Hand-over after the visit to a cleaning contractor

They clean supermarkets, clinics and stations, and hire machines out to smaller firms. They can't staff the night shift, so they want an autonomous floor scrubber-dryer: it drives itself, wets and scrubs hard floors, and leaves them dry. They would take 400 a year.

What it must do:
- Scrub a path at least 400 mm wide, pick up grit and small litter, and dry its own track on curves down to 1 m radius.
- Drive at 1 m/s. With its cleaning gear raised, climb 6% ramps fully loaded and cross 5 mm door sills.
- Run 3 h on a 25.6 V battery, with up to 1,500 W of motors.
- Hold at least 30 L of clean water. It is rated for 50 kg of water on board, clean and dirty together.
- Pass 800 mm doors, turn about in a 1.4 m aisle, and stay under 1,200 mm high so that staff see over it.
- Weigh at most 180 kg empty, for the van's tail lift.
- Slow down near people and stop at a touch. It must meet IEC 63327.
- Be pushed away by hand when it has no power.
- Let a cleaner with no tools take out the brushes, the drying unit and the caught grit.
- Live with wet floors, detergent and 5 to 40 °C.

Some sites have a wall dock that the nose drives up to. On its centre line are a G1/2 water coupling, 243 mm above the floor, and two charging contacts (30 V, 40 A), 24 mm apart and centred at 372 mm. Other sites have none.

Works cost should stay under €8,000 a machine, with tooling spread over 2,000 machines.

We can cut, bend, weld, machine and assemble in house. Castings, mouldings of every kind, extrusions, rubber, printed parts, circuit boards and finishes come from the usual suppliers.

**Design reasoning**

**What the floor and the doors ask for**

1. **Load cases.** I estimate 140 kg empty, so 190 kg with 50 kg of water, and reckon the drive and the braking at 205 kg. A 6% ramp with 2% rolling resistance needs 205 × 9.81 × 0.08 = 161 N.

2. **Two driven wheels near the rear, one castor in the nose.** A single driven and steered nose wheel would also turn tightly. But the empty centre of mass lies about 100 mm ahead of the rear axle on a 481 mm wheelbase, so that wheel carries 21% of 1,373 N. At a wet friction of 0.3 it grips with 86 N, and the empty robot needs 110 N on the ramp. The rear pair grips with about 325 N. Turning on the spot, the farthest bumper corner swings at 612 mm, so the circle is 1.22 m.

3. **Tanks stacked, battery over the axle.** On one level, the tanks (340 and 325 mm long) and the battery (250 mm) need 915 mm, and the floor pan is 730 mm long. Another 185 mm of nose makes the turning circle 1.58 m, which fails the aisle. So the recovery tank stands above the clean tank, and the lid ends at 1,078 mm.

4. **Lithium iron phosphate, 120 Ah.** It holds 25.6 × 120 = 3,072 Wh. Scrubbing takes about 850 W, so 3 h use 83%. Lead-acid at some 35 Wh/kg would weigh 88 kg in place of 26, and the robot 202 kg.

**Driving without tipping**

5. **Hub motors.** Each wheel needs 161 × 0.1 / 2 = 8.0 N m and gives 10 rated, 25 peak. At 690°/s a 200 mm wheel runs at 1.2 m/s. Each hub holds its bearings, an encoder and a spring brake with a hand lever. With both levers down, the robot is pushed by the rear handle.

6. **Anti-tip rollers.** Full torque pushes with 500 N, and 500 × 0.38 = 190 N m beats the 137 N m that hold the empty nose down. Two rollers, 140 mm behind the axle and 13 mm off the floor, stop it at 5°. They are the same piece as the squeegee's wall rollers.

7. **Frame of tabbed plates.** The main laser-cut plates locate each other by tabs and slots and are welded. That needs no large tool, which suits the cost aim. The rails are 6 mm S355: I estimate about 300 MPa beside the axle at a sill, too much for S235. This is still to be tested, and fatigue from repeated sills has to be worked out.

**Scrubbing and catching grit**

8. **Two rollers, not discs.** Discs scrub as wide but fling grit outward, and would need a sweeper ahead. Two counter-rotating rollers, 110 mm across and 460 mm long, throw it into a tray behind them. Each has a 250 W motor at 3,000 rpm and a 14:42 toothed belt: 0.8 N m × 3, less losses, is 2.3 N m at 1,000 rpm. Scrubbing takes about 1 N m.

9. **Floating deck on parallel links.** The deck stays level, presses with its own weight and can sink 12 mm as bristles wear. An actuator lifts it 50 mm. For a 22 kg deck it needs about 285 N at the bottom and 650 N at the top, where it pulls at a flatter angle, out of 750 N.

10. **Rollers leave sideways.** A side bumper pulls off a magnet catch, two star knobs free the idler plate, and the roller slides out. Behind the right bumper the debris tray comes out by one knob.

**Drying on a curve**

11. **A wide squeegee behind the wheels.** Its blades span 670 mm. On a 1 m curve the scrubbed ring runs from 802 to 1,276 mm and the blades sweep 699 to 1,352 mm. The bar yields 8° each way when a wall roller touches, and springs centre it. A second actuator of the same type lifts it, with about 200 N.

12. **Suction.** A 400 W vacuum motor draws 16 kPa through hoses of 32 mm bore. A basket catches litter in the recovery tank, and a float shuts the air way if it overfills.

13. **Rotomoulded HDPE tanks.** Their tools are cheap enough for 400 a year. The process wants even walls (8 mm) and round corners, and its shrinkage scatters, so the tank screws pass slots with 2 mm of travel each way. Up to its sensor the clean tank holds 464 × 324 × 232 mm = 34.9 L, less ribs: about 34 L. The recovery tank holds about 26 L.

**Stopping at a touch**

14. **A sliding bumper on two profile rail guides.** Plain pins could jam under a push at one corner. A 200 N foot on a wing's far end acts 207 mm from the carriage: 41 N m against 70 static, even if one guide took it all. Near obstacles the lidars slow the robot to 0.2 m/s. The switch trips after 3 mm, 30 ms of delay adds 6 mm, and braking takes ½ × 205 × 0.2² / 500 N = 8 mm: 17 of the 25 mm stroke. On a wet floor, at a friction of 0.3, braking takes about 12 mm, which makes 21. Down a wet 6% ramp gravity takes 121 of the 342 N that the wet wheels can hold, so braking takes 19 mm and the sum is 28, over the stroke. There the limit near obstacles must fall to 0.15 m/s, which makes 18.

15. **Power cut outside the computer.** A safety relay opens two contactors and cuts the current to the brake coils when the stop button is pressed or a brake lever is left down.

**Skin and wiring**

16. **Covers by shape.** Shallow panels are thermoformed ABS and flat strips are cut from sheet; both keep tooling low. The lid's brow turns back under its front, so it is injection moulded with a slide. Nose, cheeks and head are moulded too. Steel cleats carry most of the covers.

17. **A weir between water and electronics.** The control box shares the shelf with the recovery tank, behind a 12 mm weir. Main leads are 35 mm² for a 117 A peak behind a 150 A fuse. Cables and hoses pass the plates in grommets, through openings or round their edges, with slack at the deck, squeegee and bumper. The rear door carries no lead.

**Bought:** hub and brush motors, actuators, vacuum motor, battery, drivers, computer, sensors, castors, rail guides, bearings, belts, hoses, knobs.

**Made**
- Laser-cut, bent and welded: frame, deck, arm, brackets.
- Turned: spindles, housings, shafts.
- Cut plate: squeegee bars, bumper tongues.
- To drawing, by suppliers: covers, tanks, seals, skirts, blades, controller board.

**Order of assembly**
1. Weld and coat the frame; fit grommets.
2. Lidars, cameras, dock fittings, handle.
3. Recovery tank, vacuum motor, clean tank, water units, power panel.
4. Bumper guides, bumper and switches.
5. Castor, links, actuators, squeegee arm, deck, drive wheels.
6. Cleats, control box, service panel, battery.
7. Collar, lid, head, then the outer covers and door.
8. Squeegee bar, by two knobs.

**Check against the brief**
- Path 400 mm: met, 460.
- Grit and litter: to be tested.
- Dry on 1 m curves: the blades overlap by 59 mm or more, even with the bar swung; dryness to be tested.
- 1 m/s: met, 1.2.
- 6% ramp: met, 8.0 of 10 N m.
- 5 mm sills: to be tested.
- 3 h: to be tested; 83% of the battery by estimate.
- 25.6 V: met. 1,500 W: met; wheels, brushes, vacuum and pump add up to 1,415 W, and the small drives fit in the rest.
- 30 L clean: met, about 34.
- 50 kg of water: the tanks have room for about 60, so a refill on top of dirty water can exceed the rating. A low sensor must be added to the recovery tank, to keep the fill valve shut until that tank is drained, and the filler needs a warning; the frame's strength at a sill is to be tested.
- 800 mm door: met, 708 over the wall rollers.
- 1.4 m aisle: met, 1.22.
- 1,200 mm high: met, 1,080 over the screw heads.
- 180 kg: 140 by estimate; to be weighed.
- Slow down near people, IEC 63327: missed; slowing hangs on the computer alone, and from 1 m/s braking takes ½ × 205 × 1² / 500 N = 205 mm, or 12 × (1 / 0.2)² = 300 mm on a wet floor, against the bumper's 25, so a person could be badly hurt. Before release the lower lidar must become a safety-rated scanner, with safe speed sensing, that stops the wheels through the safety relay if anything is near ahead and the robot is faster than 0.2 m/s, or 0.15 down a ramp; its range on wet floors and its room above the castor have to be worked out, and it will cost more.
- Stop at a touch: to be tested at the nose, and missed there down a wet ramp until the lower speed limit is set; missed at the sides and rear, which have only distance sensors. Both side bumpers and the squeegee bar, which stands out farthest behind, need pressure-sensitive edges before release that stop the wheels through the safety relay and unplug by hand. How far they must give and how slowly the robot must back are still open, and the wall rollers must still touch a wall before the edges do, which may add to the width at doors. The model still lacks these edges, and also the safety-rated scanner and safe speed sensing named above.
- Pushed by hand: to be tested; the brakes release by hand, but without power lowered brushes and blades stay down and drag. The push this takes has to be worked out; if it is too heavy, both lifts need a hand release.
- No tools: met for rollers, squeegee bar and tray.
- Wet, detergent, 5 to 40 °C: to be tested.
- Dock: heights met, coupling at 243, contacts at 372. Both lie about 30 mm behind the bumper's front, so the dock has to reach over it; the buyer must tell us how far it stands out from the wall, and docking is to be tested.
- €8,000: not costed; parts, labour and tooling over 2,000 machines have to be added up before release. Formed covers, rotomoulded tanks, tabbed plates and shared actuators and rollers serve it.

**Trade-offs I accept**
- Along a wall, 124 mm stay unscrubbed.
- The recovery tank can fill before the clean one is empty.
- A turn on the spot leaves a wet ring, so the spray must be off there.
- New blades need a key for their screws.

**Still open**
- The deck lift has little in hand at the top: 650 of 750 N before friction. The deck has to be weighed and the friction worked out; if they use up the rest, the actuator's upper pivot must move for a steeper pull.
- A crash into a wall at full speed would outrun the bumper's stroke and bend the nose; the safety-rated scanner has to prevent it.
- The seal round the tank's neck grips by only 0.5 mm at the sides and 0.1 mm at the rear, less than the tank may shrink, so the seal's opening must be made smaller.

design.py (build123d, millimetres) builds the pieces and their assembly, and ends with product, the parts list, where each made piece names the folder of its shop programs. Its other words: bodies: what moves as one, the first standing still; joins: how the copies of a body hold; joints: a tree, each at 0 in the pose drawn; stops: copies that meet at the end of a range; loops: pins that close a linkage; couples: gears, screws, belts and cables; followers: pushed along until they touch; rolls: how it runs on the floor; springs: their two ends; cables: drawn only; order: each copy with the way it comes from, and how far; show: about six seconds of the product at work; along: threaded on before the wire is fixed; carries: the load of its use; yearly: how many are made in a year; spec: the ratings, loads, sizes and flows of such a product; drives: what moves each axis; tools: tool points with their payload. Part 1 of 6:

FILE: design.py
"""Autonomous floor scrubber-dryer with two roller brushes. The nose points to -y, the robot's left to +x."""

import math
from functools import cache

from build123d import *


# ---------------------------------------------------------------- sizes: skin

WALL, LENS_T, THIN_T, GLUE_LINE = 3, 2, 1.5, 0.1  # ABS covers; lenses and inserts; thin sheet
BELT_Z, BELT_X = 288, 332  # the crease at which the body is widest
SHOULDER_Z, SHOULDER_X = 880, 264  # top of the side panels
HEM_Z, HEM_X = 188, 296  # lower edge of the belt
TOP_Z = 1078
NOSE_TOP_Y, NOSE_LOW_Y, WAIST_Z = -344, -408, 408
NOSE_OUTLINE = [(158, SHOULDER_Z), (57, WAIST_Z), (111, 330), (118, 320), (88, 297)]  # x, z of one half
LONG_LIGHT = [(140, 795), (129, 795), (109, 700), (104, 692), (45, WAIST_Z), (57, WAIST_Z)]
SHORT_LIGHT = [(58, WAIST_Z - 1.5), (106, 337), (126, 337), (126, 330), (96, 330), (46, WAIST_Z - 1.5)]
CHEEK_TIP, CHEEK_HEEL, CHEEK_TOE = (216, -320, 846), (308, -275, 300), (121, -409, 319)
CHEEK_BLEND = 300
BROW, BROW_END, BROW_Z = (152, -412, 962), (256, -282, 946), 911
LID_RIDGE, LID_CORNER, LID_REAR_Y, LID_REAR_Z = (81, 3, TOP_Z), (207, 130, TOP_Z), 119, 979
LID_BLEND, LID_EDGE_R, LID_OPENS = 600, 5, 90
BROW_SEAM_X, LID_PLUG, LID_PLUG_D = 183, (-244, 925), 10
HEAD_FRONT_Y, HEAD_LOW_Z = 137, 880
HEAD_PROFILE = [(170, TOP_Z), (248, 1060), (277, 1019), (230, 1000), (327, HEAD_LOW_Z)]  # y, z
LAMP_OUTLINE, LAMP_RIM = [(222, 1052), (248, 1052), (270, 1021), (245, 1012)], [(247, 1008), (276, 1019), (253, 1052)]
LAMP_HOLE, PANEL_HOLE, HEAD_TILT, SPRUE_D = 12, 22.5, 14, 4.4
COLLAR_INSET, COLLAR_FRONT_Z, COLLAR_RISE, SLOT_HALF = 4, 926, 8, 135
BEAD_Y, BEAD_Z, BEAD_H, BAND_SEAM = (-267, 117), 885, 8, (300, 274)  # the seam in a shoulder band: y below and above
SEAM_TOP_Y, SEAM_LOW_Y, SEAM = 145, 89, 15  # rear edge of the side panel, and the dark seam behind it
QUARTER_TOP_Z, QUARTER_LOW_Z = 853, 155
HOSE_Y, HOSE_DEPTH, HOSE_D, HOSE_DROP = 235, 16, 26, 412
HOSE_BORE, TAP_D, TAP_RISE = 19, 36, 85
RECESS = [(35, 786), (35, 700), (25, 696), (25, 648), (30, 644), (30, BELT_Z)]  # half width, z
RECESS_LOW_Z = 240
DOOR_Y, DOOR_LOW_Z = 358, 215
VENT, VENT_PITCH, VENT_Z, VENT_ROWS = (120, 8), (150, 16), 738, 9  # the cooling air's inlet
VENT_HOOD, VENT_HOOD_Z, FILTER_T = (310, 28), (630, 822), 7
SERVICE_X, SERVICE_Y, SERVICE_T, SERVICE_FOOT, SOCKET_D, DOOR_PLAY = (195, 255), DOOR_Y - WALL - 0.5, 4, 36, 30, 2  # key, socket and rear sonars stay on the frame
OUTLET_D, OUTLET_PITCH, OUTLETS, OUTLET_Y = 15, 20, 21, 261  # its outlet, under the head's beak
HANDLE_X, HANDLE_D, HANDLE_FOOT_Y, HANDLE_BAR = 125, 20, 342, (385, 930)
BASIN_OUTLINE = [(140, 70), (140, -185), (-125, -284), (-208, -284), (-208, -200), (-140, 70)]
BASIN_H, BASIN_DRAFT, BASIN_DRAIN = 22, 3, (-190, -266)
PEG = (4, 6)  # locates the hatch
BEZEL_OUTLINE = [(99, 285), (283, 273), (231, 212), (91, 213)]
BEZEL_RIM, BEZEL_DEPTH, BEZEL_WALL, BEZEL_TAPER = 6, 52, 2.5, 1.2
POD_X, POD_Z, POD_SIZE, POD_WALL, POD_SKIRT = 163, 346, (82, 40), 2, 8
BUMPER_Y, BUMPER_X, BUMPER_LOW_Z, BUMPER_CREASE_Z, BUMPER_TOP_Z = -434, 350, 36, 104, 137
BUMPER_CORNERS, BUMPER_END_Y, BUMPER_EDGE_R = ((178, BUMPER_Y), (BUMPER_X, -273)), -236, 10
BUMPER_TRAVEL, BUMPER_PLAY = 25, 1.5  # its wings slide over the side bumpers with that play
BUMPER_DRAFT, SEAM_LINE = 1.3, (1.6, 0.4)  # width and depth of a fine seam
BUMPER_STRIP, BUMPER_STRIP_Z, REFLECTOR, REFLECTOR_Z, MARKER_X, PLAQUE_T = (102, 7), 65, (38, 12), 92, 126, 1
FLANK_X, FLANK_FRONT_Y, FLANK_CREASE_Z, FLANK_TOP_X = 346, -221, 107, 330  # the side bumpers
SEAM_STRIP_L = 27

# ---------------------------------------------------------------- sizes: frame

PAN_Z, PAN_T = 296, 4
SHELF_Z, SHELF_T = 622, 3
CROWN_Z, CROWN_T = 870, 3
PAN_TOP, SHELF_TOP, CROWN_TOP = PAN_Z + PAN_T, SHELF_Z + SHELF_T, CROWN_Z + CROWN_T
PLATE_T, RAIL_T, RAIL_X, RAIL_LOW_Z, CROSS_Y, LUG_X = 5, 6, 189, 62, 100, 70
HORN_Y, HORN_H, HORN_LEAN = 341, 62, 30  # the foot, height and lean of the ramps that centre the rising squeegee
NOSE_PLATE_Z, NOSE_PLATE_Y, NOSE_PLATE_FRONT, RAIL_LEG, RAIL_NECK_Z = 102, -262, -388, 36, 270
TAB_L, TAB_H, TAB_PLAY, RAIL_TABS, CROSS_TABS, CHEEK_TAB = 24, 3.5, 0.2, (-150, 140), (-150, 150), -290  # tabs and slots locate the plates for welding
NOSE_PLATE_TOP = NOSE_PLATE_Z + PLATE_T
POST_T, POST_DEPTH, POST_HALF = 2, 45, 35
DOCK_Y, DOCK_T, COUPLING_Z, CONTACT_Z = -385, 3, 243, 372
GUARD_RAIL_Y, SINK_D, PILLAR_D, WEIR_Y, WEIR_H = 256, 9.2, 14, 92, 12
CLEAT_T, CLEAT_R, CLEAT_WIDE, CLEAT_FOOT, CLEAT_REACH, CLEAT_LEG = 4, 4, 20, 42, 32, 26
BELT_LEG, QUARTER_LEG = 102, 142
CHEEK_RIB_X, CHEEK_RIB_LEAN, CHEEK_RIB_T, CHEEK_RIB_W, CHEEK_GAP, SEAM_CLEAT_Z, TOE_LEG = 66, 9.2, 3, 46, 0.2, (630, 740), 20  # a rib backs the inner edge of each cheek
FLANK_CLEAT_T, FLANK_CLEAT_LEG, FLANK_STUD, TAIL_STUD, STUD_D, STUD_L = 3, 48, (298, -268), (329, 104), 5.5, 4  # the studs' x, y and x, z
FLANK_SWING, FLANK_SLIDE, CATCH, CATCH_HOLES, CATCH_Z = 6, 50, (36, 11, 16), (20, 30), 116
HINGE_X, HINGE_Y, HINGE_Z, ARCH_T, LEAF_T = 90, 128, 1069, 5, 3.5
LEAF_TOP = TOP_Z - WALL - ARCH_T - HINGE_Z

# ---------------------------------------------------------------- sizes: running gear

WHEEL_D, WHEEL_W, TRACK, AXLE_Y, AXLE_D, AXLE_FLATS = 200, 50, 480, 150, 16, 13
CASTOR_Y, CASTOR_D, CASTOR_TRAIL, CASTOR_HOLES = -331, 75, 22, (80, 60)
TIP_ROLLER_Y, TIP_ROLLER_GAP = 290, 13  # two rollers behind the axle meet the floor if the nose lifts by 5 degrees
BRAKE_LEVER_L, BRAKE_RELEASE, LEVER_SWITCH_R, LEVER_SWITCH_L = 125, 25, 55, 45
ROLLER_D, ROLLER_L, FRONT_ROLLER_Y, REAR_ROLLER_Y = 110, 460, -188, -73
BRISTLE_L, DECK_SINK, DECK_LOW_Z = 25, 12, 16  # the deck follows bent and worn bristles that far down
ROLLER_Z = ROLLER_D / 2
DECK_X, DECK_T, HOOD_T, HOOD_TOP, HOOD_FRONT, HOOD_REAR = 235, 5, 3, 130, -250, 41
DEBRIS_T, DEBRIS_PLAY, DEBRIS_TOP, DEBRIS_LIP, DEBRIS_HOLE, TONGUE_L = 2, 1, 78, 60, 3, 18
RUNNER_FRONT, RUNNER_BACK = REAR_ROLLER_Y + ROLLER_D / 2 + 4, HOOD_REAR - HOOD_T
DEBRIS_FRONT, DEBRIS_BACK = RUNNER_FRONT + DEBRIS_T + DEBRIS_PLAY, RUNNER_BACK - DEBRIS_T - DEBRIS_PLAY
DEBRIS_Y, DEBRIS_FLOOR = (DEBRIS_FRONT + DEBRIS_BACK) / 2, DECK_LOW_Z + DEBRIS_T
BELT_CENTRES, BELT_W, BELT_PITCH, SMALL_TEETH, LARGE_TEETH = 120.4, 15, 5, 14, 42  # HTD 385-5M-15
MOTOR_Z, MOTOR_D, MOTOR_L, MOTOR_PCD = ROLLER_Z + BELT_CENTRES, 80, 120, 60
PULLEY_FROM, PULLEY_W, PULLEY_HUB, GUARD_H, BELT_SET = 8, 18, 7, 38, 2  # the motors slide that far each way to tighten the belts
HOUSING_D, HOUSING_L, FLANGE_D, FLANGE_T, FLANGE_PCD = 38, 20, 60, 5, 49
BEARING = (12, 28, 8)  # 6001-2RS
SPACER_L = HOUSING_L + FLANGE_T - 2 * BEARING[2]
HUB_D, DRIVE_HUB_L, IDLER_HUB_L, DRIVE_PIN, DRIVE_PIN_Z, FLAT_DEPTH, FLAT_L = 36, 44, 49, (6, 48), -35, 1, 15
SPRAY_Y, SPRAY_Z, SPRAY_D, SPRAY_END, JETS, JET_PITCH, JET_D = -238, 103, 10, DECK_X + 18, 8, 56, 1.2
LINK_FRAME, LINK_DECK, LINK_SPACING = (-280, 177), (-100, 152), 62  # y, z of the lower link's pins
LINK_L = round(math.dist(LINK_FRAME, LINK_DECK), 2)
LINK_HALF, LINK_T = 68.5, 4
SHAFT_D, SHAFT_PLAY, END_PLAY, BUSH_D, GROOVE_D, GROOVE_W = 10, 0.05, 0.5, 12, 8, 1.05  # grooves for DIN 6799 8
DECK_CLEVIS, ARM_CLEVIS, CLEVIS_X = (43, 275), (192, 275), 9.5
EYE_SLOT, OVERRUN = 14, 4  # an actuator runs on past the floor; deck and squeegee then float in its slotted eye, on their own weight
ARM_HINGE, ARM_EYE_Y, ARM_SPRING_Y, SWING_Y, ARM_LIFT, SWING = (130, 104), 255, 205, 290, 10, 8
ARM_LOW_Z, ARM_END_Y, SWING_T, FINGER, FINGER_HOLE = 78, 320, 5, (12, 24, 45), 14.5
BOSS_D, BOSS_L = 28, 38
SPRING_OD, SPRING_WIRE, SPRING_FREE = 18, 1.8, 76
SPRING_L = LINK_HALF - LINK_T - FINGER[0] / 2
GUIDE_X, GUIDE_SIZE, GUIDE_Z, PAD_T = 120, (44, 45, 45), 86, 12
GUIDE_BORE, GUIDE_POCKET, PAD_SIZE, GUIDE_SCREW_L = 9, 14, (40, 20), BUMPER_TRAVEL + GUIDE_SIZE[1]
SLIDE_X, SLIDE_Y, SLIDE_L, SLIDE_W, SLIDE_PITCH = 178, -332, 100, 15, 60  # profile rail guides of size 15 to ISO 12090
CARRIAGE, CARRIAGE_Y, CARRIAGE_HOLES = (34, 61, 28), -349, 26
BEAM_T, BEAM_R, BEAM_Z, BEAM_NOTCH, BEAM_WING, BEAM_GLUE = 8, 16, (40, 96), (80, 73), 190, 0.6
PAD_Y = BUMPER_Y + WALL + BEAM_T + PAD_T
TONGUE_TOP = NOSE_PLATE_Z - CARRIAGE[2]
CAM_X, CAM_RISE, CAM_RAMP = 154, 3.5, 6  # a tongue's inner edge lifts a switch's plunger, which breaks after 3 mm of the bumper's travel
SWITCH_Y, SWITCH_Z, SWITCH_L, PLUNGER_D, FINE_PITCH, SWITCH_NUT_T = -351, TONGUE_TOP - BEAM_T / 2, 70, 6, 1, 4  # barrel switches M12 x 1
BUMPER_SPRING = dict(outer=12.5, wire=1.2, fitted=58, free=74)
GUIDE_POCKET_L = BUMPER_SPRING["fitted"] - BUMPER_TRAVEL - 0.3 * (GUIDE_POCKET - BUMPER_SPRING["outer"])  # the spring seats in the drill's cone
SKIRT_L, SKIRT_H, SKIRT_T, SKIRT_HOLES, SKIRT_HOLE_Z = 230, 44, 3, 160, 58  # litter passes under the skirts

# ---------------------------------------------------------------- sizes: squeegee

BLADE_HALF, BLADE_H, BLADE_T, STRAP_T, CARRIER_H = 335, 68, 4, 2, 20
CARRIER_HALF, BLADE_FREE = 295, BLADE_H - 2 * CARRIER_H  # carrier and inner bar back the blades down to their lips
REAR_ARC, FRONT_ARC = (436, 840), (392, 2170)  # y at the middle and radius of the carrier's two faces; the blades meet at their tips
REAR_SCREW_X, FRONT_SCREW_X = (-270, -180, -90, 90, 180, 270), (-250, -150, -40, 40, 150, 250)
BAR_T, PORT_Y, PORT_D, PORT_TOP, KNOB_X = 4, 414, 32, 122, 70
CARRIER_PORT, BLADE_THREAD = 25, 9
BAR_TOP = BLADE_H + BAR_T
WALL_ROLLER, WALL_ROLLER_D, WALL_ROLLER_H, WALL_ROLLER_Z = (320, 358), 68, 26, 82
WALL_ROLLER_RECESS = (34, 6)
SUPPORT, SUPPORT_D, SUPPORT_TOP, SUPPORT_TRAIL, SUPPORT_RACE_Z = (244, 452), 40, 154, 12, 50

# ---------------------------------------------------------------- sizes: tanks and electrics

TANK_WALL, TANK_R, TANK_DRAFT, RIB_X, RIB_R, RIB_DEPTH = 8, 25, 1.5, 105, 25, 5
FLUTE_DEPTH, FLUTE_PITCH, FLUTE_EDGE_R = 16, 100, 6  # stiffen the recovery tank against its vacuum
NECK_W, NECK_CORNER, NECK_TOP, NECK_R, NECK_ROOT_R, NECK_GAP, APRON_T, APRON_W, APRON_GRIP = 230, 92, 996, 10, 6, 3, 3, 13, 0.6
INSERT_D, INSERT_L, POCKET_L, TANK_SHRINK = 10, 11.5, 13, 2  # the screws' slots take up that much scatter of shrinkage each way
EMPTY_Z, FILLED_Z, OVERFLOW_Z, FULL_Z = 340, 540, 556, 860
AIR_Z, AIR_BORE, AIR_RISE, AIR_REACH = 933, 27, 28, 34  # both air ports pass the neck's sides, and end under the tank's lid
CAGE_X, CAGE_D, CAGE_WINDOWS, CAGE_SEAT_Z, FLOAT_D = -37, 66, (880, 935), 943, 40
BASKET_X, BASKET_D, BASKET_Z = 57, 60, (845, 963)
SEAL_WALL, SEAL_GAP, SEAL_LIP = 3, 2.5, 2  # the wall of a port's seal, free and squeezed
SEAL_GRIP = TANK_WALL + SEAL_LIP
CLEAN_BOX = (240, -305, 35, PAN_TOP, 580)  # half width, front, rear, floor, top
RECOVERY_BOX = (212, -230, 95, SHELF_TOP, 905)
MOUTH_Y, MOUTH_D, GASKET_T, TANK_LID_T, SPACER_D, SPACER_H = -68, 160, 5, 8, 12, 3.5  # the spacers stop the lid at 30% squeeze
TANK_LID_SLOT = 5  # the second knob's travel in the lid, for the tank's scatter of shrinkage
FILLER, FILLER_D, FILLER_TOP = (-150, -254), 40, 966
FILLER_L = FILLER_TOP - CLEAN_BOX[4] + 16
VACUUM, SUCTION_DROP, DRAIN_DROP, INLET_H = (-128, 178), (160, 200), (214, HOSE_Y), 162
AIR_D = PORT_D + 8  # over the wire helix of the air hose, whose 32 mm bore goes on the spigots
EXHAUST, EXHAUST_Z, SILENCER, SILENCER_H = (-203, 123), 66, (-160, 200), 80
LOOM_DROPS, LOOM_D, LOOM_SLOT, TRIM_LIP = [(110, 70), (-110, 70), (40, -340), (-258, -228)], 40, (140, 312, 337), 4  # where the cables pass
SPILL_DROP, SMALL_HOLE = (BASIN_DRAIN[0], BASIN_DRAIN[1] + 6), 20
HOSE_HOLES, SWITCH_HOLES = [SUCTION_DROP, (224, HOSE_Y)], [(s * 68, SWITCH_Y) for s in (1, -1)]
MOUNT_PCD, MOUNT_H, BARB_DROP, WATER_FOOT = 120, 20, 26, 4.5
BATTERY = (130, 95, 345, 270)  # half width, front, rear, height
TRAY_HALF, TRAY_Y, TRAY_LIP_Y, TRAY_TOP, TRAY_T = 200, 258, 345, 848, 2
BOX_END_X, BOX_FLANGE = TRAY_HALF + TRAY_T, 36
FAN_SIZE, FAN_T, FAN_HOLES, FAN_Y, BOX_HOLE_D, BOX_HOLE_Y, BOX_HOLE_RISE, VENT_GASKET_T = 80, 20, 71.5, 304, 32, 322, 78, 9
POWER_X, POWER_Y, POWER_HALF, POWER_FOOT, POWER_T = -190, 242, 48, 26, PAN_T  # the panel of fuses and contactors beside the battery
BOARD_SIZE, BOARD_T, BOARD_HOLES, STANDOFF, STANDOFF_D = (160, 100), 1.6, (150, 90), 8, 4.2
CLINCH = {4: (5.4, 7.9, 2), 5: (6.4, 8.7, 2), 6: (8.7, 11, 4)}  # self-clinching nuts: hole, body, height
UPPER_LIDAR_Y, LOWER_LIDAR_Y, LIDAR_H, CAMERA_Z, CAMERA_BACK_Y, CAMERA_JOINT_Z = -284, -335, 52, 850, -333, 826

# ---------------------------------------------------------------- helpers

X, Y, Z = Vector(1, 0, 0), Vector(0, 1, 0), Vector(0, 0, 1)
SIDES = (1, -1)
BASE, HUNG = (Align.CENTER, Align.CENTER, Align.MIN), (Align.CENTER, Align.CENTER, Align.MAX)
PITCH = {3: 0.5, 4: 0.7, 5: 0.8, 6: 1, 8: 1.25, 12: 1.75, 16: 2}
CLEAR = {3: 3.4, 4: 4.5, 5: 5.5, 6: 6.6, 8: 9}


def facet(a, b, c):
    """The plane of the skin through three points; its normal points outward."""
    a, b, c = Vector(a), Vector(b), Vector(c)
    normal = (b - a).cross(c - a).normalized()
    normal *= math.copysign(1, normal.dot(a - Vector(0, -50, 600)))
    return Plane(a, x_dir=Z.cross(normal), z_dir=normal)


def across(a, b):
    """A facet that runs across the robot through two points y, z."""
    return facet((0, *a), (1, *a), (0, *b))


def along(a, b):
    """A facet that runs along the robot through two points x, z."""
    return facet((a[0], 0, a[1]), (a[0], 1, a[1]), (b[0], 0, b[1]))


def sided(v, side):
    v = Vector(v)
    return Vector(side * v.X, v.Y, v.Z)


def twin(plane, side=-1):
    normal = sided(plane.z_dir, side)
    return Plane(sided(plane.origin, side), x_dir=Z.cross(normal), z_dir=normal)


def both(*facets):
    return [*facets, *map(twin, facets)]


def whole(half):
    """A symmetric outline from its half."""
    return [*half, *((-p[0], *p[1:]) for p in reversed(half) if p[0])]


def on(plane, x=None, y=None, z=None, inset=0):
    """The point of a facet, or that far inside it, that has two given coordinates."""
    given, normal = [x, y, z], tuple(plane.z_dir)
    k = given.index(None)
    rest = sum(v * n for v, n in zip(given, normal) if v is not None)
    given[k] = (plane.z_dir.dot(plane.origin) - inset - rest) / normal[k]
    return Vector(*given)


def at(point, axis=Z, x_dir=None):
    """A place whose z points along the axis: toward a screw's head, out of a face."""
    return Plane(point, x_dir=x_dir, z_dir=axis).location


def pair(point, axis=Z):
    return [at(sided(point, s), sided(axis, s)) for s in SIDES]


def hull(facets, inset=0, r=0):
    """The convex body behind the facets, that far inside them, its edges rounded to r."""
    with BuildPart() as body:
        Box(4000, 4000, 4000)
        for plane in facets:
            split(bisect_by=plane.offset(-max(inset, r)), keep=Keep.BOTTOM)
        if r > inset:
            offset(amount=r - inset, kind=Kind.ARC)
    return body.part


def outline(plane, points, r=0, grow=0):
    """A sketch on the plane through points in space, seen along its normal, or through points of the plane."""
    corners = [tuple(p) if len(tuple(p)) == 2 else tuple(plane.to_local_coords(Vector(p)))[:2] for p in points]
    with BuildSketch(plane) as sketch:
        Polygon(*corners, align=None)
        if grow:
            offset(amount=grow, kind=Kind.INTERSECTION)
        if r:
            fillet(sketch.vertices(), r)
    return sketch.sketch


def section(plane, points, t, r=None):
    """The section of a bent sheet: the points are one face, the metal lies to their left."""
    r, points = r or t, [Vector(*p) for p in points]
    ways = [(b - a).normalized() for a, b in zip(points, points[1:])]
    lefts = [Z.cross(w) for w in (ways[0], *ways, ways[-1])]
    other = [p + (a + b) * (t / (1 + a.dot(b))) for p, a, b in zip(points, lefts, lefts[1:])]
    with BuildSketch(plane) as sketch:
        Polygon(*points, *reversed(other), align=None)
        for k in range(1, len(points) - 1):
            outer, inner = (points[k], other[k]) if ways[k - 1].cross(ways[k]).Z > 0 else (other[k], points[k])
            fillet(sketch.vertices().sort_by_distance(inner)[0], r)
            fillet(sketch.vertices().sort_by_distance(outer)[0], r + t)
    return sketch.sketch


def bore(places, d, depth, above=0):
    """Plain holes in the piece that is being built, down from each place."""
    with Locations(*(p * Pos(0, 0, above) for p in places)):
        Cylinder(d / 2, depth + above, align=HUNG, mode=Mode.SUBTRACT)


def slots(places, d, length, depth):
    """Slots along the y of each place, that far into the piece that is being built."""
    for place in places:
        with BuildSketch(Plane(place)) as slot:
            SlotCenterToCenter(length, d, rotation=90)
        extrude(slot.sketch, amount=depth, both=True, mode=Mode.SUBTRACT)


def blind_thread(places, d, depth):
    """Tapped blind holes with the tap drill's run-out and point."""
    core, end = (d - PITCH[d]) / 2, depth + 3 * PITCH[d]
    tool = turned([(0, 1), (d / 2, 1), (d / 2, -depth), (core, -depth), (core, -end), (0, -end - 0.6 * core)])
    with Locations(*places):
        add(tool, mode=Mode.SUBTRACT)


def turned(profile):
    """The body of revolution about z of a profile r, z."""
    with BuildPart() as body:
        revolve(outline(Plane.XZ, profile), Axis.Z)
    return body.part


def mirrored(piece):
    with BuildPart() as other:
        add(piece)
        mirror(about=Plane.YZ, mode=Mode.REPLACE)
    return other.part


def laid(piece, plane):
    """A cover in the frame of its main facet."""
    with BuildPart() as own:
        add(piece.transform_shape(plane.forward_transform))
    return own.part


def hollow(body):
    """A cover: its outer body less the same body one wall further in."""
    with BuildPart() as shell:
        add(body(0))
        add(body(WALL), mode=Mode.SUBTRACT)
    return shell.part


def trim(sketch, reach=400, mode=Mode.INTERSECT):
    """Trims the piece that is being built to an outline, or cuts a window in it."""
    extrude(sketch, amount=reach, both=True, mode=mode)


def sheet(sketch, way, t):
    extrude(sketch, amount=t, dir=way)


def flat(points, z, t, r=0):
    """A level plate with that outline, from z upward."""
    sheet(outline(Plane.XY.offset(z), points, r), Z, t)


def upright(points, x, t, r=0):
    """A plate that stands along the robot, with that outline y, z, from x to the left."""
    sheet(outline(Plane.YZ.offset(x), points, r), X, t)


def box(u, v, w, mode=Mode.ADD):
    """A block between two values on each axis."""
    with Locations((u[0], v[0], w[0])):
        Box(u[1] - u[0], v[1] - v[0], w[1] - w[0], align=Align.MIN, mode=mode)


def rod(d, start, end, mode=Mode.ADD):
    start, end = Vector(start), Vector(end)
    with Locations(at(start, end - start)):
        Cylinder(d / 2, (end - start).length, align=BASE, mode=mode)


def spots(points, z):
    return [Pos(x, y, z) for x, y in points]


def ring_of(place, pcd, count, start=90):
    return [place * Rot(0, 0, start + 360 * k / count) * Pos(pcd / 2, 0, 0) for k in range(count)]


def sharp_edges(body):
    normals = {}
    for face in body.faces():
        for edge in face.edges():
            normals.setdefault(edge, []).append(face.normal_at(edge @ 0.5))
    return [edge for edge, found in normals.items() if found[0].get_angle(found[-1]) > 20]


def tabs(middles, z, way=1):
    """The corners of tabs on a plate's edge at height z."""
    return [(u + a * TAB_L / 2, z + b * way * TAB_H) for u in middles for a, b in ((-1, 0), (-1, 1), (1, 1), (1, 0))]


def tab_slots(middles, wide, long, z):
    with Locations(*spots(middles, z)):
        Box(wide + TAB_PLAY, long + TAB_PLAY, 20, mode=Mode.SUBTRACT)


def tank_slots(inserts):
    """Slots for a tank's screws, which point at their middle."""
    middle = sum((p.position for p in inserts), Vector()) / len(inserts)
    slots([at(p.position, Z, Z.cross(p.position - middle)) for p in inserts], CLEAR[6], 2 * TANK_SHRINK, 6)


def vents(y):
    with BuildSketch(Plane((0, y, VENT_Z), x_dir=X, z_dir=-Y)) as grille:
        with GridLocations(*VENT_PITCH, 2, VENT_ROWS):
            SlotOverall(*VENT)
    return grille.sketch


# ---------------------------------------------------------------- facets of the skin (left half)

SIDE = along((BELT_X, BELT_Z), (SHOULDER_X, SHOULDER_Z))
SIDE_LOW = along((BELT_X, BELT_Z), (HEM_X, HEM_Z))
CORNER_TOP, CORNER_LOW, CORNER_HEM = Vector(SHOULDER_X, -277, SHOULDER_Z), Vector(BELT_X, -256, BELT_Z), Vector(HEM_X, -235, HEM_Z)
CORNER = facet(CORNER_TOP, CORNER_LOW, CHEEK_TIP)
NOSE = across((NOSE_TOP_Y, SHOULDER_Z), (NOSE_LOW_Y, WAIST_Z))
NOSE_LOW = across((NOSE_LOW_Y, WAIST_Z), (NOSE_LOW_Y, 0))
WAIST = (54, NOSE_LOW_Y + 2, WAIST_Z)
CHEEK = facet(CHEEK_TIP, CHEEK_HEEL, CHEEK_TOE)
CHEEK_INNER = facet(CHEEK_TIP, WAIST, CHEEK_TOE)
CHEEK_UPPER = facet(CHEEK_TIP, WAIST, (154, NOSE_TOP_Y + 2, SHOULDER_Z))
CHEEK_LEDGE = facet((90, -403, 296), (121, -403, 319), CHEEK_HEEL)
BELT_FRONT = across((-404, 296), (-404, 205))
BELT_CHIN = across((-404, 205), (-394, HEM_Z))
BELT_CHEEK = facet((90, -404, 296), (308, -276, 295), (68, -404, 205))
BELT_CORNER = facet((308, -276, 295), CORNER_HEM, (135, -361, HEM_Z))
BEZEL = facet((99, -405, 285), (283, -323, 273), (91, -404, 213))
POD_FRONT, POD_UNDER = across((-356, 879), (-395, 793)), across((-395, 793), (-359, 767))
POD_SIDE = facet((89, -356, 879), (50, -395, 793), (56, -359, 767))
TOP = Plane.XY.offset(TOP_Z)
LID_CHAMFER_END = (240, -292, 955)
LID_FRONT = across(BROW[1:], LID_RIDGE[1:])
LID_INNER, LID_OUTER = facet(BROW, LID_RIDGE, LID_CORNER), facet(BROW, LID_CORNER, LID_CHAMFER_END)
LID_EDGE = facet(BROW_END, (245, 120, 1048), LID_CORNER)
BROW_FRONT, BROW_SIDE = across(BROW[1:], (-376, BROW_Z)), facet(BROW, BROW_END, (261, -277, BROW_Z))
COLLAR_DECK = Plane((0, NOSE_TOP_Y, COLLAR_FRONT_Z), x_dir=X, z_dir=Z.rotate(Axis.X, COLLAR_RISE))
HEAD_EDGE = along((244, 1053), (LID_CORNER[0], TOP_Z))
HEAD_SLOPE = across(*HEAD_PROFILE[3:5])
HEAD_DRAW, HEAD_GATE = Y.rotate(Axis.X, HEAD_TILT), on(HEAD_SLOPE, x=0, z=HEAD_LOW_Z + 3)
DOOR, DOOR_LOW = across((DOOR_Y, BELT_Z), (DOOR_Y, SHOULDER_Z)), across((DOOR_Y, BELT_Z), (345, DOOR_LOW_Z))
DOOR_CORNER = facet((263, 327, QUARTER_TOP_Z), (328, 335, BELT_Z), (275, DOOR_Y, BELT_Z))
DOOR_CORNER_LOW = facet((302, 330, DOOR_LOW_Z), (328, 335, BELT_Z), (275, DOOR_Y, BELT_Z))
BUMPER_TOP, BUMPER_FRONT = Plane.XY.offset(BUMPER_TOP_Z), across((BUMPER_Y - BUMPER_DRAFT, BUMPER_LOW_Z), (BUMPER_Y, BUMPER_CREASE_Z))
BUMPER_CORNER = facet(*((*p, BUMPER_CREASE_Z) for p in BUMPER_CORNERS), (BUMPER_CORNERS[0][0], BUMPER_Y - 1.4 * BUMPER_DRAFT, BUMPER_LOW_Z))
FLANK = along((FLANK_X, 0), (FLANK_X, 100))
FLANK_EDGE = facet((FLANK_X, FLANK_FRONT_Y, FLANK_CREASE_Z), (FLANK_X, 302, 133), (FLANK_TOP_X, FLANK_FRONT_Y, BUMPER_TOP_Z))
FLANK_TOP = Plane((FLANK_TOP_X, FLANK_FRONT_Y, BUMPER_TOP_Z), z_dir=Z.rotate(Axis.X, 1).rotate(Axis.Y, 1.5))
SOLE = Plane(on(SIDE, y=0, z=PAN_TOP), x_dir=Y, z_dir=-SIDE.y_dir)  # square to the side post: along y, and outward
CHEEK_RIB = Plane((CHEEK_RIB_X + CHEEK_RIB_T, 0, PAN_TOP), x_dir=Y, z_dir=X.rotate(Axis.Y, CHEEK_RIB_LEAN))  # its outer face
POD_FACE = Plane(Plane((-13, 0, 15), x_dir=X.rotate(Axis.Y, -19), z_dir=Z.rotate(Axis.Y, -19)).location)
OVAL = Plane(on(CHEEK, x=POD_X, z=POD_Z), x_dir=CHEEK.x_dir, z_dir=CHEEK.z_dir)
LOWER_CAMERA = Plane(on(POD_UNDER, x=0, z=780) - POD_UNDER.z_dir * 30, x_dir=X, z_dir=POD_UNDER.z_dir)  # at its back


def crease(a, b, z, shift=0):
    """The point at height z of the crease between two facets, moved along the first."""
    level, way = on(a, x=0, z=z) if abs(a.z_dir.Y) > 0.1 else on(a, y=0, z=z), a.x_dir
    return level + way * (b.z_dir.dot(b.origin - level) / b.z_dir.dot(way) + shift)


def on_nose(x, z):
    return on(NOSE if z > WAIST_Z else NOSE_LOW, x=x, z=z)


def on_side(y, z):
    return on(SIDE if z >= BELT_Z else SIDE_LOW, y=y, z=z)


def on_deck(x, y, inset=0):
    return at(on(COLLAR_DECK, x=x, y=y, inset=inset), COLLAR_DECK.z_dir, X)


# ---------------------------------------------------------------- places of cleats, screws and fittings


def cleats(plane, z, up, inset=WALL, **where):
    """Places of a left and a right cleat: on the back of a facet, on a plate's face at z, the leg up or down."""
    point, inward = on(plane, z=z, inset=inset, **where), Z.cross(plane.x_dir)
    return [at(sided(point, s), Z * up, sided(inward, s)) for s in SIDES]


def lean(plane, up):
    return up * math.asin(plane.z_dir.Z)


def foot_screws(places, plate_t):
    return [p * at((CLEAT_REACH, 0, -plate_t), -Z) for p in places]


def leg_screws(places, tilt, leg=CLEAT_LEG, cover=WALL):
    way, out, rise = Vector(math.sin(tilt), 0, math.cos(tilt)), Vector(-math.cos(tilt), 0, math.sin(tilt)), leg - CLEAT_LEG / 2
    return [p * at(way * rise + out * cover, out) for p in places]


PANEL_FOOT_AT = cleats(SIDE, PAN_TOP, 1, y=-125) + cleats(SIDE, PAN_TOP, 1, y=35)
COLLAR_FOOT_AT, HEAD_FOOT_AT = cleats(SIDE, CROWN_TOP, 1, COLLAR_INSET + WALL, y=60), cleats(SIDE, CROWN_TOP, 1, y=292)
PANEL_TOP_AT = cleats(SIDE, CROWN_Z, -1, y=-200)
NOSE_CLEAT_AT = cleats(NOSE, CROWN_Z, -1, x=128)
CHEEK_CLEAT_AT = cleats(CHEEK, PAN_TOP, 1, x=288)
TOE_CLEAT_AT = cleats(CHEEK_LEDGE, PAN_TOP, 1, x=135)
SEAM_CLEAT_AT = [at(sided(on(CHEEK_UPPER, x=on(CHEEK_RIB, y=0, z=z).X, z=z, inset=WALL), s), sided(CHEEK_RIB.z_dir, s), sided(CHEEK_UPPER.z_dir.cross(CHEEK_RIB.z_dir).cross(CHEEK_RIB.z_dir), s))
                 for z in SEAM_CLEAT_Z for s in SIDES]
INSERT_CLEAT_AT = cleats(CHEEK_UPPER, CROWN_Z, -1, WALL + 2, x=192)
BELT_CLEAT_AT = cleats(SIDE_LOW, PAN_Z, -1, y=-190) + cleats(SIDE_LOW, PAN_Z, -1, y=72)
QUARTER_CLEAT_AT = cleats(SIDE_LOW, PAN_Z, -1, WALL + 0.15, y=147)
CORNER_CLEAT_AT = cleats(BELT_CORNER, PAN_Z, -1, x=312)
FRONT_CLEAT_AT = cleats(BELT_FRONT, PAN_Z, -1, x=62)
DOOR_LOW_AT, DOOR_TOP_AT = cleats(DOOR, PAN_TOP, 1, x=175), cleats(DOOR, CROWN_Z, -1, x=165)

PAN_CLEAT_SCREWS = foot_screws(FRONT_CLEAT_AT + CORNER_CLEAT_AT + BELT_CLEAT_AT + QUARTER_CLEAT_AT + DOOR_LOW_AT + CHEEK_CLEAT_AT + TOE_CLEAT_AT + PANEL_FOOT_AT, PAN_T)
RIB_CLEAT_SCREWS = foot_screws(SEAM_CLEAT_AT, CHEEK_RIB_T)
CROWN_CLEAT_SCREWS = foot_screws(NOSE_CLEAT_AT + DOOR_TOP_AT + INSERT_CLEAT_AT + PANEL_TOP_AT + COLLAR_FOOT_AT + HEAD_FOOT_AT, CROWN_T)
FLANK_STUDS = pair((*FLANK_STUD, NOSE_PLATE_TOP))
TAIL_STUDS = pair((TAIL_STUD[0], GUARD_RAIL_Y + PLATE_T, TAIL_STUD[1]), Y)
CATCH_AT = [at((s * (FLANK_X - WALL - FLANK_CLEAT_T), GUARD_RAIL_Y, CATCH_Z), -Y, -X * s) for s in SIDES]  # at the pole face
CATCH_HOLE_AT = [Pos(u, 0, CATCH[1]) for u in CATCH_HOLES]
CATCH_SCREWS = [p * h for p in CATCH_AT for h in CATCH_HOLE_AT]
NOSE_SCREWS = leg_screws(NOSE_CLEAT_AT, lean(NOSE, -1))
DOOR_SCREWS = leg_screws(DOOR_LOW_AT + DOOR_TOP_AT, 0)
BELT_SCREWS = leg_screws(BELT_CLEAT_AT[2:], lean(SIDE_LOW, -1), BELT_LEG)
PANEL_SCREWS = pair(on_side(126, 860), SIDE.z_dir)
POST_SCREWS = [p for y, z in ((185, 807), (180, 678), (158, 635), (292, 794), (308, 339)) for p in pair(on_side(y, z), SIDE.z_dir)]
QUARTER_SCREWS = POST_SCREWS + leg_screws(QUARTER_CLEAT_AT, lean(SIDE_LOW, -1), QUARTER_LEG, WALL + 0.15)
TRIM_SCREWS = pair(on(CORNER, x=297, z=460), CORNER.z_dir)
FLANK_SCREWS = pair((FLANK_X, 242, 113), X) + pair((FLANK_X, 200, 45), X)
HEAD_SCREWS = pair((165, 158, TOP_Z))
BADGE_SCREWS = [p for z in (397, 346) for p in pair((33, NOSE_LOW_Y - 3, z), -Y)]
CONTACT_SCREWS = pair((14, DOCK_Y + DOCK_T, CONTACT_Z - 28), Y)
MAGNET_AT = pair((48, BELT_FRONT.origin.Y, 235), -Y)
PEG_AT = pair((48, BELT_FRONT.origin.Y, 258), -Y)
SIDE_SONAR_AT = pair(on_side(-182, 335), SIDE.z_dir)
REAR_SONAR_AT = pair((235, SERVICE_Y, 345), Y)
OVAL_AT = [OVAL.location, at(sided(OVAL.origin, -1), sided(OVAL.z_dir, -1), sided(OVAL.x_dir, -1))]
OVAL_EYES = [POD_FACE.location * Pos(u, 0, 0) for u in (-10, 10)]
RANGE_AT = pair(on(BEZEL, x=165, z=248) + Y * BEZEL_DEPTH, BEZEL.z_dir)
CLIP_AT = [at(sided(on_side(HOSE_Y, 670) - SIDE.z_dir * POST_DEPTH, s), sided(SIDE.z_dir, s), Y * s) for s in SIDES]
CLIP_SCREWS = [p * at((0, 0, -POST_T), -Z) for p in CLIP_AT]
LAMP_AT = pair(on_side(248, 1033) - SIDE.z_dir * WALL, -SIDE.z_dir)
LID_PLUG_AT = pair(on_side(*LID_PLUG), SIDE.z_dir)
BUMPER_EDGE = across((BUMPER_Y, BUMPER_CREASE_Z), (BUMPER_Y + 18, BUMPER_TOP_Z))
MARKER_AT = [at(on(BUMPER_EDGE, x=MARKER_X * s, z=113), BUMPER_EDGE.z_dir, X) for s in SIDES]
REFLECTOR_AT = [at(on(BUMPER_FRONT, x=MARKER_X * s, z=REFLECTOR_Z), BUMPER_FRONT.z_dir, X) for s in SIDES]
BUMPER_STRIP_AT = at(on(BUMPER_FRONT, x=0, z=BUMPER_STRIP_Z), BUMPER_FRONT.z_dir, X)
SCREEN_AT, STOP_AT, RESET_AT = (at(on(HEAD_SLOPE, x=x, z=934), HEAD_SLOPE.z_dir, -X) for x in (0, 165, -165))
BEAK = across(*HEAD_PROFILE[2:4])
OUTLET_AT = [at(on(BEAK, x=(k + 0.5 - OUTLETS / 2) * OUTLET_PITCH, y=OUTLET_Y), -BEAK.z_dir) for k in range(OUTLETS)]
HANDLE_SCREWS = pair((HANDLE_X, HANDLE_FOOT_Y, CROWN_Z), -Z)
NIPPLE_AT = on_deck(*BASIN_DRAIN, -WALL)
SCREEN_SCREWS = [SCREEN_AT * at((u, 0, -WALL), -Z) for u in (-70, 70)]
KEY_AT, SOCKET_AT = (at((220, SERVICE_Y, z), Y, X) for z in (470, 410))
SERVICE_SCREWS = [p for x in (SERVICE_X[0] + 12, SERVICE_X[1] - 12) for p in pair((x, SERVICE_Y - SERVICE_FOOT + 10, PAN_Z), -Z)]
PILLAR_AT = pair((74, -326, CROWN_TOP))
PILLAR_H = round(on(COLLAR_DECK, x=0, y=PILLAR_AT[0].position.Y, inset=WALL + 0.05).Z - CROWN_TOP, 2)
PILLAR_SCREWS = [p * at((0, 0, -CROWN_T), -Z) for p in PILLAR_AT]
BUFFER_AT = pair(on(COLLAR_DECK, x=82, y=-312), COLLAR_DECK.z_dir)
HINGE_AT = [Pos(HINGE_X * s, HINGE_Y, HINGE_Z) for s in SIDES]
HINGE_HOLES = {way: [at((u, 22 * way, LEAF_TOP - LEAF_T), -Z) for u in (-13, 13)] for way in SIDES}
ARCH_SCREWS, LID_SCREWS = ([h * p for h in HINGE_AT for p in HINGE_HOLES[way]] for way in SIDES)
UPPER_LIDAR_SCREWS = pair((20, UPPER_LIDAR_Y, CROWN_Z - 2), -Z)
CAMERA_BRACKET_SCREWS = pair((20, -320, CROWN_TOP))
CAMERA_JOINT_SCREWS = pair((10, CAMERA_BACK_Y + 2 * POST_T, CAMERA_JOINT_Z), Y)
CAMERA_AT = [at((0, CAMERA_BACK_Y, CAMERA_Z), -Y, X), LOWER_CAMERA.location]
CAMERA_HOLES = [at((u, 0, 0), -Z) for u in (-22.5, 22.5)]
CAMERA_SCREWS = [c * p * Pos(0, 0, 2) for c in CAMERA_AT for p in CAMERA_HOLES]
LOWER_LIDAR_SCREWS = pair((20, LOWER_LIDAR_Y, NOSE_PLATE_Z), -Z)
CASTOR_SCREWS = [p for v in SIDES for p in pair((CASTOR_HOLES[0] / 2, CASTOR_Y + v * CASTOR_HOLES[1] / 2, NOSE_PLATE_Z - 3), -Z)]
TIP_ROLLER_AT = [at((s * RAIL_X, TIP_ROLLER_Y, TIP_ROLLER_GAP + WALL_ROLLER_D / 2), -X * s, Z) for s in SIDES]
WHEEL_AT = [at((s * (RAIL_X + RAIL_T), AXLE_Y, WHEEL_D / 2), X * s, Y) for s in SIDES]
LEVER_SWITCH_AT = [p * Pos(LEVER_SWITCH_R, 0, 0) for p in WHEEL_AT]
GUIDE_AT = [Pos(GUIDE_X * s, PAD_Y + BUMPER_TRAVEL, NOSE_PLATE_Z) for s in SIDES]
GUIDE_HOLES = [Pos(u, 20, 0) for u in (-14, 14)]
GUIDE_SCREWS = [g * p * Pos(0, 0, PLATE_T) for g in GUIDE_AT for p in GUIDE_HOLES]
SWITCH_HOLE = at((GUIDE_SIZE[0] / 2, SWITCH_Y - GUIDE_AT[0].position.Y, SWITCH_Z - NOSE_PLATE_Z), X)  # in a guide block
PAD_AT = [at((s * GUIDE_X, PAD_Y, GUIDE_Z), Y, -X) for s in SIDES]
BEAM_BACK, WING_BACK = BUMPER_FRONT.offset(-WALL - BEAM_GLUE - BEAM_T), BUMPER_CORNER.offset(-WALL - BEAM_T)
PAD_SEAT = Plane(PAD_AT[0].inverse() * BEAM_BACK.location)

PIN_AT, SWITCH_AT = pair((GUIDE_X, PAD_Y, GUIDE_Z), Y), [at((s * CAM_X, SWITCH_Y, SWITCH_Z), -X * s, Y) for s in SIDES]
SLIDE_AT, CARRIAGE_AT = ([Pos(s * SLIDE_X, y, NOSE_PLATE_Z) for s in SIDES] for y in (SLIDE_Y, CARRIAGE_Y))
SLIDE_HOLES = [Pos(0, v * SLIDE_PITCH / 2, 0) for v in SIDES]
CARRIAGE_HOLE_AT = [at((u * CARRIAGE_HOLES / 2, v * CARRIAGE_HOLES / 2, -CARRIAGE[2]), -Z) for u in SIDES for v in SIDES]
SLIDE_SCREWS = [p * h * Pos(0, 0, PLATE_T) for p in SLIDE_AT for h in SLIDE_HOLES]
CARRIAGE_SCREWS = [p * h * Pos(0, 0, BEAM_T) for p in CARRIAGE_AT for h in CARRIAGE_HOLE_AT]

DRIVE_AT = [at((s * (DECK_X + DECK_T), y, ROLLER_Z), X * s, Y * s) for s, y in zip(SIDES, (FRONT_ROLLER_Y, REAR_ROLLER_Y))]  # local y is up
IDLER_AT = [p * Rot(0, 180, 0) * Pos(0, 0, 2 * DECK_X + 3 * DECK_T) for p in DRIVE_AT]
MOTOR_AT = [p * Pos(0, BELT_CENTRES, -DECK_T) for p in DRIVE_AT]
FLANGE_HOLES = ring_of(Pos(0, 0, FLANGE_T), FLANGE_PCD, 3)
HOUSING_SCREWS = [p * h for p in DRIVE_AT + IDLER_AT for h in FLANGE_HOLES]
BEARING_AT = [p * Pos(0, 0, z) for p in DRIVE_AT + IDLER_AT for z in (-HOUSING_L, FLANGE_T - BEARING[2])]
MOTOR_HOLES = ring_of(Location(), MOTOR_PCD, 4, 45)
MOTOR_SCREWS = [p * h * Pos(0, 0, DECK_T) for p in MOTOR_AT for h in MOTOR_HOLES]
GUARD_HOLES = [Pos(0, v, 0) for v in (48, 88)]
GUARD_POST_AT = [p * h for p in DRIVE_AT for h in GUARD_HOLES]
IDLER_HOLES = [Pos(u, 62, 0) for u in (-48, 48)]
IDLER_KNOBS = [p * h for p in IDLER_AT for h in IDLER_HOLES]
CORD_GRIP_AT = [Pos(130, -32, HOOD_TOP), Pos(-130, 15, HOOD_TOP)]
TRAY_KNOBS = [at((-DECK_X - 2 * DECK_T, DEBRIS_Y, DEBRIS_TOP + 16), -X)]
SKIRT_AT = [at((s * (SKIRT_L / 2 + 1), HOOD_FRONT, SKIRT_HOLE_Z), -Y, X) for s in SIDES]
SKIRT_SCREWS = [p * Pos(u * SKIRT_HOLES / 2, 0, SKIRT_T + STRAP_T) for p in SKIRT_AT for u in SIDES]
JET_AT = [at(((k + 0.5 - JETS / 2) * JET_PITCH, 0, -SPRAY_D / 2), -Z) for k in range(JETS)]
LINK_TILT = math.degrees(math.atan2(LINK_DECK[1] - LINK_FRAME[1], LINK_DECK[0] - LINK_FRAME[0]))
LINK_AT = [Pos(0, LINK_FRAME[0], LINK_FRAME[1] + k * LINK_SPACING) * Rot(LINK_TILT, 0, 0) for k in (0, 1)]
PIVOTS = [(y, z + k * LINK_SPACING) for k in (0, 1) for y, z in (LINK_FRAME, LINK_DECK)] + [ARM_HINGE]
PIVOT_AT = [at((0, y, z), X, Y) for y, z in PIVOTS]
ARM_SHAFT_AT = [at((0, y, ARM_HINGE[1]), X, Y) for y in (ARM_SPRING_Y, ARM_EYE_Y)]
CLEVIS_AT = [at((0, y, z), X, Y) for y, z in (DECK_CLEVIS, ARM_CLEVIS)]
STROKES = [(Vector(0, *LINK_DECK), Vector(0, *DECK_CLEVIS)), (Vector(0, ARM_EYE_Y, ARM_HINGE[1]), Vector(0, *ARM_CLEVIS))]  # rod eye, case eye
ROD_AT, CASE_AT = ([at(ends[k], ends[1] - ends[0], X) for ends in STROKES] for k in (0, 1))


def on_arc(arc, x, z, out=0):
    """A place on a face of the squeegee's carrier, its z pointing to the rear."""
    middle, r = arc
    normal = Vector(x, math.sqrt(r * r - x * x), 0) / r
    return at(Vector(0, middle - r, z) + normal * (r + out), normal)


BLADE_SCREW_Z = BLADE_FREE + 12
REAR_SEATS = [on_arc(REAR_ARC, x, BLADE_SCREW_Z) for x in REAR_SCREW_X]
FRONT_SEATS = [on_arc(FRONT_ARC, x, BLADE_SCREW_Z) * Rot(180, 0, 0) for x in FRONT_SCREW_X]
BLADE_SCREWS = [p * Pos(0, 0, BLADE_T + STRAP_T) for p in REAR_SEATS + FRONT_SEATS]
BAR_SCREWS = pair((125, 408, BAR_TOP)) + pair((215, 395, BAR_TOP))
BAR_KNOBS = pair((KNOB_X, 412, BAR_TOP + SWING_T))
WALL_ROLLER_AT, SUPPORT_AT = ([Pos(s * x, y, BAR_TOP) for s in SIDES] for x, y in (WALL_ROLLER, SUPPORT))


def tank_wall(sizes, way, up):
    """A wall of a tank; it leans in from the mould's parting, upward or downward."""
    half, front, rear, floor, top = sizes
    reach = half if way.X else rear if way.Y > 0 else -front
    return Plane(Vector(0, 0, (floor + top) / 2) + way * reach, z_dir=way + Z * (up * math.tan(math.radians(TANK_DRAFT))))


CLEAN_NUTS = [p for y in (-215, -40) for p in pair((150, y, PAN_TOP), -Z)]
RECOVERY_NUTS = [p for y in (-175, 10) for p in pair((155, y, SHELF_TOP), -Z)]
MOUTH_NUTS = pair((MOUTH_D / 2 + 18, MOUTH_Y, NECK_TOP))
CLEAN_DRAIN, CLEAN_FEED = (at((x, -10, PAN_TOP), -Z, Y) for x in (-160, -70))
CLEAN_FILL, OVERFLOW = at((-165, -120, PAN_TOP), -Z, X), at((160, -10, PAN_TOP), -Z)
RECOVERY_DRAIN = at((160, 52, SHELF_TOP), -Z, (1, 3, 0))
NECK_SIDE = Plane((NECK_W / 2, MOUTH_Y, NECK_TOP), z_dir=X.rotate(Axis.Y, -TANK_DRAFT))
VACUUM_PORT, SUCTION_PORT = (at(sided(on(NECK_SIDE, y=MOUTH_Y, z=AIR_Z), s), sided(NECK_SIDE.z_dir, s), Y) for s in (-1, 1))
BAR_PORT = at((0, PORT_Y, PORT_TOP), Z, (3, -4, 0))
LEVEL_AT = [at(on(wall, x=x, z=z), wall.z_dir, X) for wall, x, z in (
    (tank_wall(CLEAN_BOX, Y, -1), 0, EMPTY_Z), (tank_wall(RECOVERY_BOX, Y, 1), FLUTE_PITCH / 2, FULL_Z), (tank_wall(CLEAN_BOX, Y, 1), 0, FILLED_Z))]
SEALED = {12: [CLEAN_FEED, CLEAN_FILL], 16: LEVEL_AT, 25: [CLEAN_DRAIN, RECOVERY_DRAIN, OVERFLOW], PORT_D: [VACUUM_PORT, SUCTION_PORT], FILLER_D: [Pos(*FILLER, CLEAN_BOX[4])]}
CLEAN_PORTS, RECOVERY_PORTS = ([([p], d + 2 * SEAL_GAP) for d, places in SEALED.items() for p in places if (p.position.Z < SHELF_Z) == lower] for lower in (True, False))
MOUNT_HOLES = ring_of(Location(), MOUNT_PCD, 3, 30)
MOUNT_AT = [Pos(*VACUUM, SHELF_TOP) * h for h in MOUNT_HOLES]
BATTERY_SCREWS, BATTERY_STUDS = pair((BATTERY[0] + 12, 315, PAN_TOP + 3)), pair((60, 80, PAN_TOP))
WATER_AT = {"Stop cock": at((-70, 240, PAN_Z), -Z, X), "Strainer": at((-3, 305, PAN_Z), -Z, Y), "Pump": at((65, 208, PAN_Z), -Z, X),
            "Solenoid valve": at((65, 25, PAN_Z), -Z, X), "Fill valve": at((-110, -190, PAN_Z), -Z, X)}
WATER_HOLES = [Pos(u, 0, WATER_FOOT) for u in (-32, 32)]
WATER_SCREWS = [p * h for p in WATER_AT.values() for h in WATER_HOLES]
TRAY_SCREWS = pair((175, 300, SHELF_Z), -Z)
COVER_SCREWS = [p for z in (SHELF_TOP - 13, TRAY_TOP + 10) for p in pair((120, TRAY_LIP_Y + TRAY_T + THIN_T, z), Y)]
# Units on the control tray: x, z of the middle; width, height, depth
UNITS = {"Computer": (60, 790, 126, 100, 40), "Wheel driver": (-110, 680, 130, 100, 30), "Brush driver": (50, 680, 130, 100, 30),
         "Safety relay": (165, 690, 44, 100, 45), "Converter": (168, 800, 36, 76, 25)}
UNIT_AT = {name: at((x, TRAY_Y + TRAY_T, z), Y, -X) for name, (x, z, *_) in UNITS.items()}
TRAY_UNITS = list(UNITS)
# Units on the power panel, from the battery's lead downward, and the charge isolator, which lies on the pan
POWER_UNITS = {"Fuse holder": (POWER_X, 578, 60, 36, 35), "Contactor": (POWER_X, 520, 40, 50, 45), "Second contactor": (POWER_X, 455, 40, 50, 45),
               "Fuse block": (POWER_X, 385, 72, 60, 30), "Precharge resistor": (POWER_X, 335, 50, 16, 16), "Precharge relay": (POWER_X - 48, 487, 28, 28, 30)}
UNITS |= POWER_UNITS | {"Charge isolator": (205, 287, 70, 40, 25)}
UNIT_AT |= {name: at((x, POWER_Y, z), Y, -X) for name, (x, z, *_) in POWER_UNITS.items()} | {"Charge isolator": Pos(*UNITS["Charge isolator"][:2], PAN_TOP)}
UNIT_AT["Precharge relay"] *= Rot(0, 0, 90)
UNIT_HOLES = {name: [Pos(s * (w / 2 + 6), 0, 3) for s in SIDES] for name, (_, _, w, *_) in UNITS.items()}
UNIT_SCREWS, POWER_SCREWS = ([UNIT_AT[name] * h for name in names for h in UNIT_HOLES[name]] for names in (TRAY_UNITS, [*POWER_UNITS, "Charge isolator"]))
POWER_FOOT_SCREWS, POWER_HEAD_SCREWS = spots([(POWER_X + u, POWER_Y + 16) for u in (-30, 30)], PAN_TOP + POWER_T), [Pos(POWER_X - 20, POWER_Y - 18, SHELF_TOP)]
BOX_END_AT = [Pos(0, 0, VENT_Z) * Rot(0, turn, 0) for turn in (0, 180)]
FAN_SEAT = at((BOX_END_X + TRAY_T, FAN_Y, 0), X, Y)
FAN_HOLE_AT = [Pos(s * FAN_HOLES / 2, s * FAN_HOLES / 2, FAN_T) for s in SIDES]
BOX_HOLES = [at((BOX_END_X, BOX_HOLE_Y, s * BOX_HOLE_RISE), X) for s in SIDES]
END_HOLES = [at((TRAY_HALF - 9, TRAY_Y - TRAY_T, s * 25), -Y) for s in SIDES]
FAN_AT = [p * FAN_SEAT for p in BOX_END_AT]
FAN_SCREWS, END_SCREWS = [p * h for p in FAN_AT for h in FAN_HOLE_AT], [p * h for p in BOX_END_AT for h in END_HOLES]
BOARD_AT = at((-110, TRAY_Y + TRAY_T + STANDOFF, 790), Y, -X)
BOARD_HOLE_AT = [Pos(u * BOARD_HOLES[0] / 2, v * BOARD_HOLES[1] / 2, 0) for u in SIDES for v in SIDES]
BOARD_PLUGS = [(u, v) for v in (40, -40) for u in range(-60, 61, 20)] + [(66, -10), (66, 16)]  # J1 to J16
STANDOFF_AT = [BOARD_AT * h * Pos(0, 0, -STANDOFF - TRAY_T) for h in BOARD_HOLE_AT]

# ---------------------------------------------------------------- outer bodies of the covers


@cache
def nose_body(inset):
    return hull([NOSE, NOSE_LOW], inset)


@cache
def cheek_body(inset):
    with BuildPart() as body:
        add(hull([CHEEK, CHEEK_INNER], inset, CHEEK_BLEND))
        add(hull([CHEEK, CHEEK_UPPER], inset))
        add(hull([CORNER, CHEEK_LEDGE], inset), mode=Mode.INTERSECT)
    return body.part


@cache
def panel_body(inset):
    return hull([SIDE, CORNER], inset)


@cache
def quarter_body(inset):
    return hull([SIDE, SIDE_LOW], inset)


@cache
def belt_body(inset):
    return hull([BELT_FRONT, BELT_CHIN, *both(BELT_CHEEK, BELT_CORNER)], inset)


@cache
def door_body(inset):
    return hull([DOOR, DOOR_LOW, *both(DOOR_CORNER, DOOR_CORNER_LOW)], inset)


@cache
def vent_hood_body(inset):
    (wide, deep), top = VENT_HOOD, VENT_HOOD_Z[1]
    side = facet((wide / 2, DOOR_Y, 0), (wide / 2, DOOR_Y, top), (wide / 2 - 8, DOOR_Y + deep, top))
    return hull([DOOR.offset(deep), across((DOOR_Y, top), (DOOR_Y + deep, top - 16)), *both(side)], inset, 8)


@cache
def pod_body(inset):
    return hull([POD_FRONT, POD_UNDER, Plane.XY.offset(SHOULDER_Z - 1), *both(POD_SIDE)], inset)


def lid_body(inset, brow=BROW_FRONT):
    with BuildPart() as body:
        add(hull([TOP, LID_FRONT, brow, *both(SIDE, LID_EDGE, BROW_SIDE)], inset, LID_EDGE_R))
        for side in SIDES:
            add(hull([twin(LID_INNER, side), twin(LID_OUTER, side)], inset, LID_BLEND), mode=Mode.INTERSECT)
        if not inset:  # the seam down each corner of the brow
            seam = on(BROW_SIDE, x=BROW_SEAM_X, z=BROW_Z)
            with Locations(*(twin(BROW_SIDE.shift_origin(seam), side).location for side in SIDES)):
                Box(SEAM_LINE[0], 120, 2 * SEAM_LINE[1], mode=Mode.SUBTRACT)
    return body.part


@cache
def collar_body(inset):
    return hull([COLLAR_DECK, *(f.offset(-COLLAR_INSET) for f in (NOSE, *both(CHEEK_UPPER, CORNER.offset(-5), SIDE)))], inset)
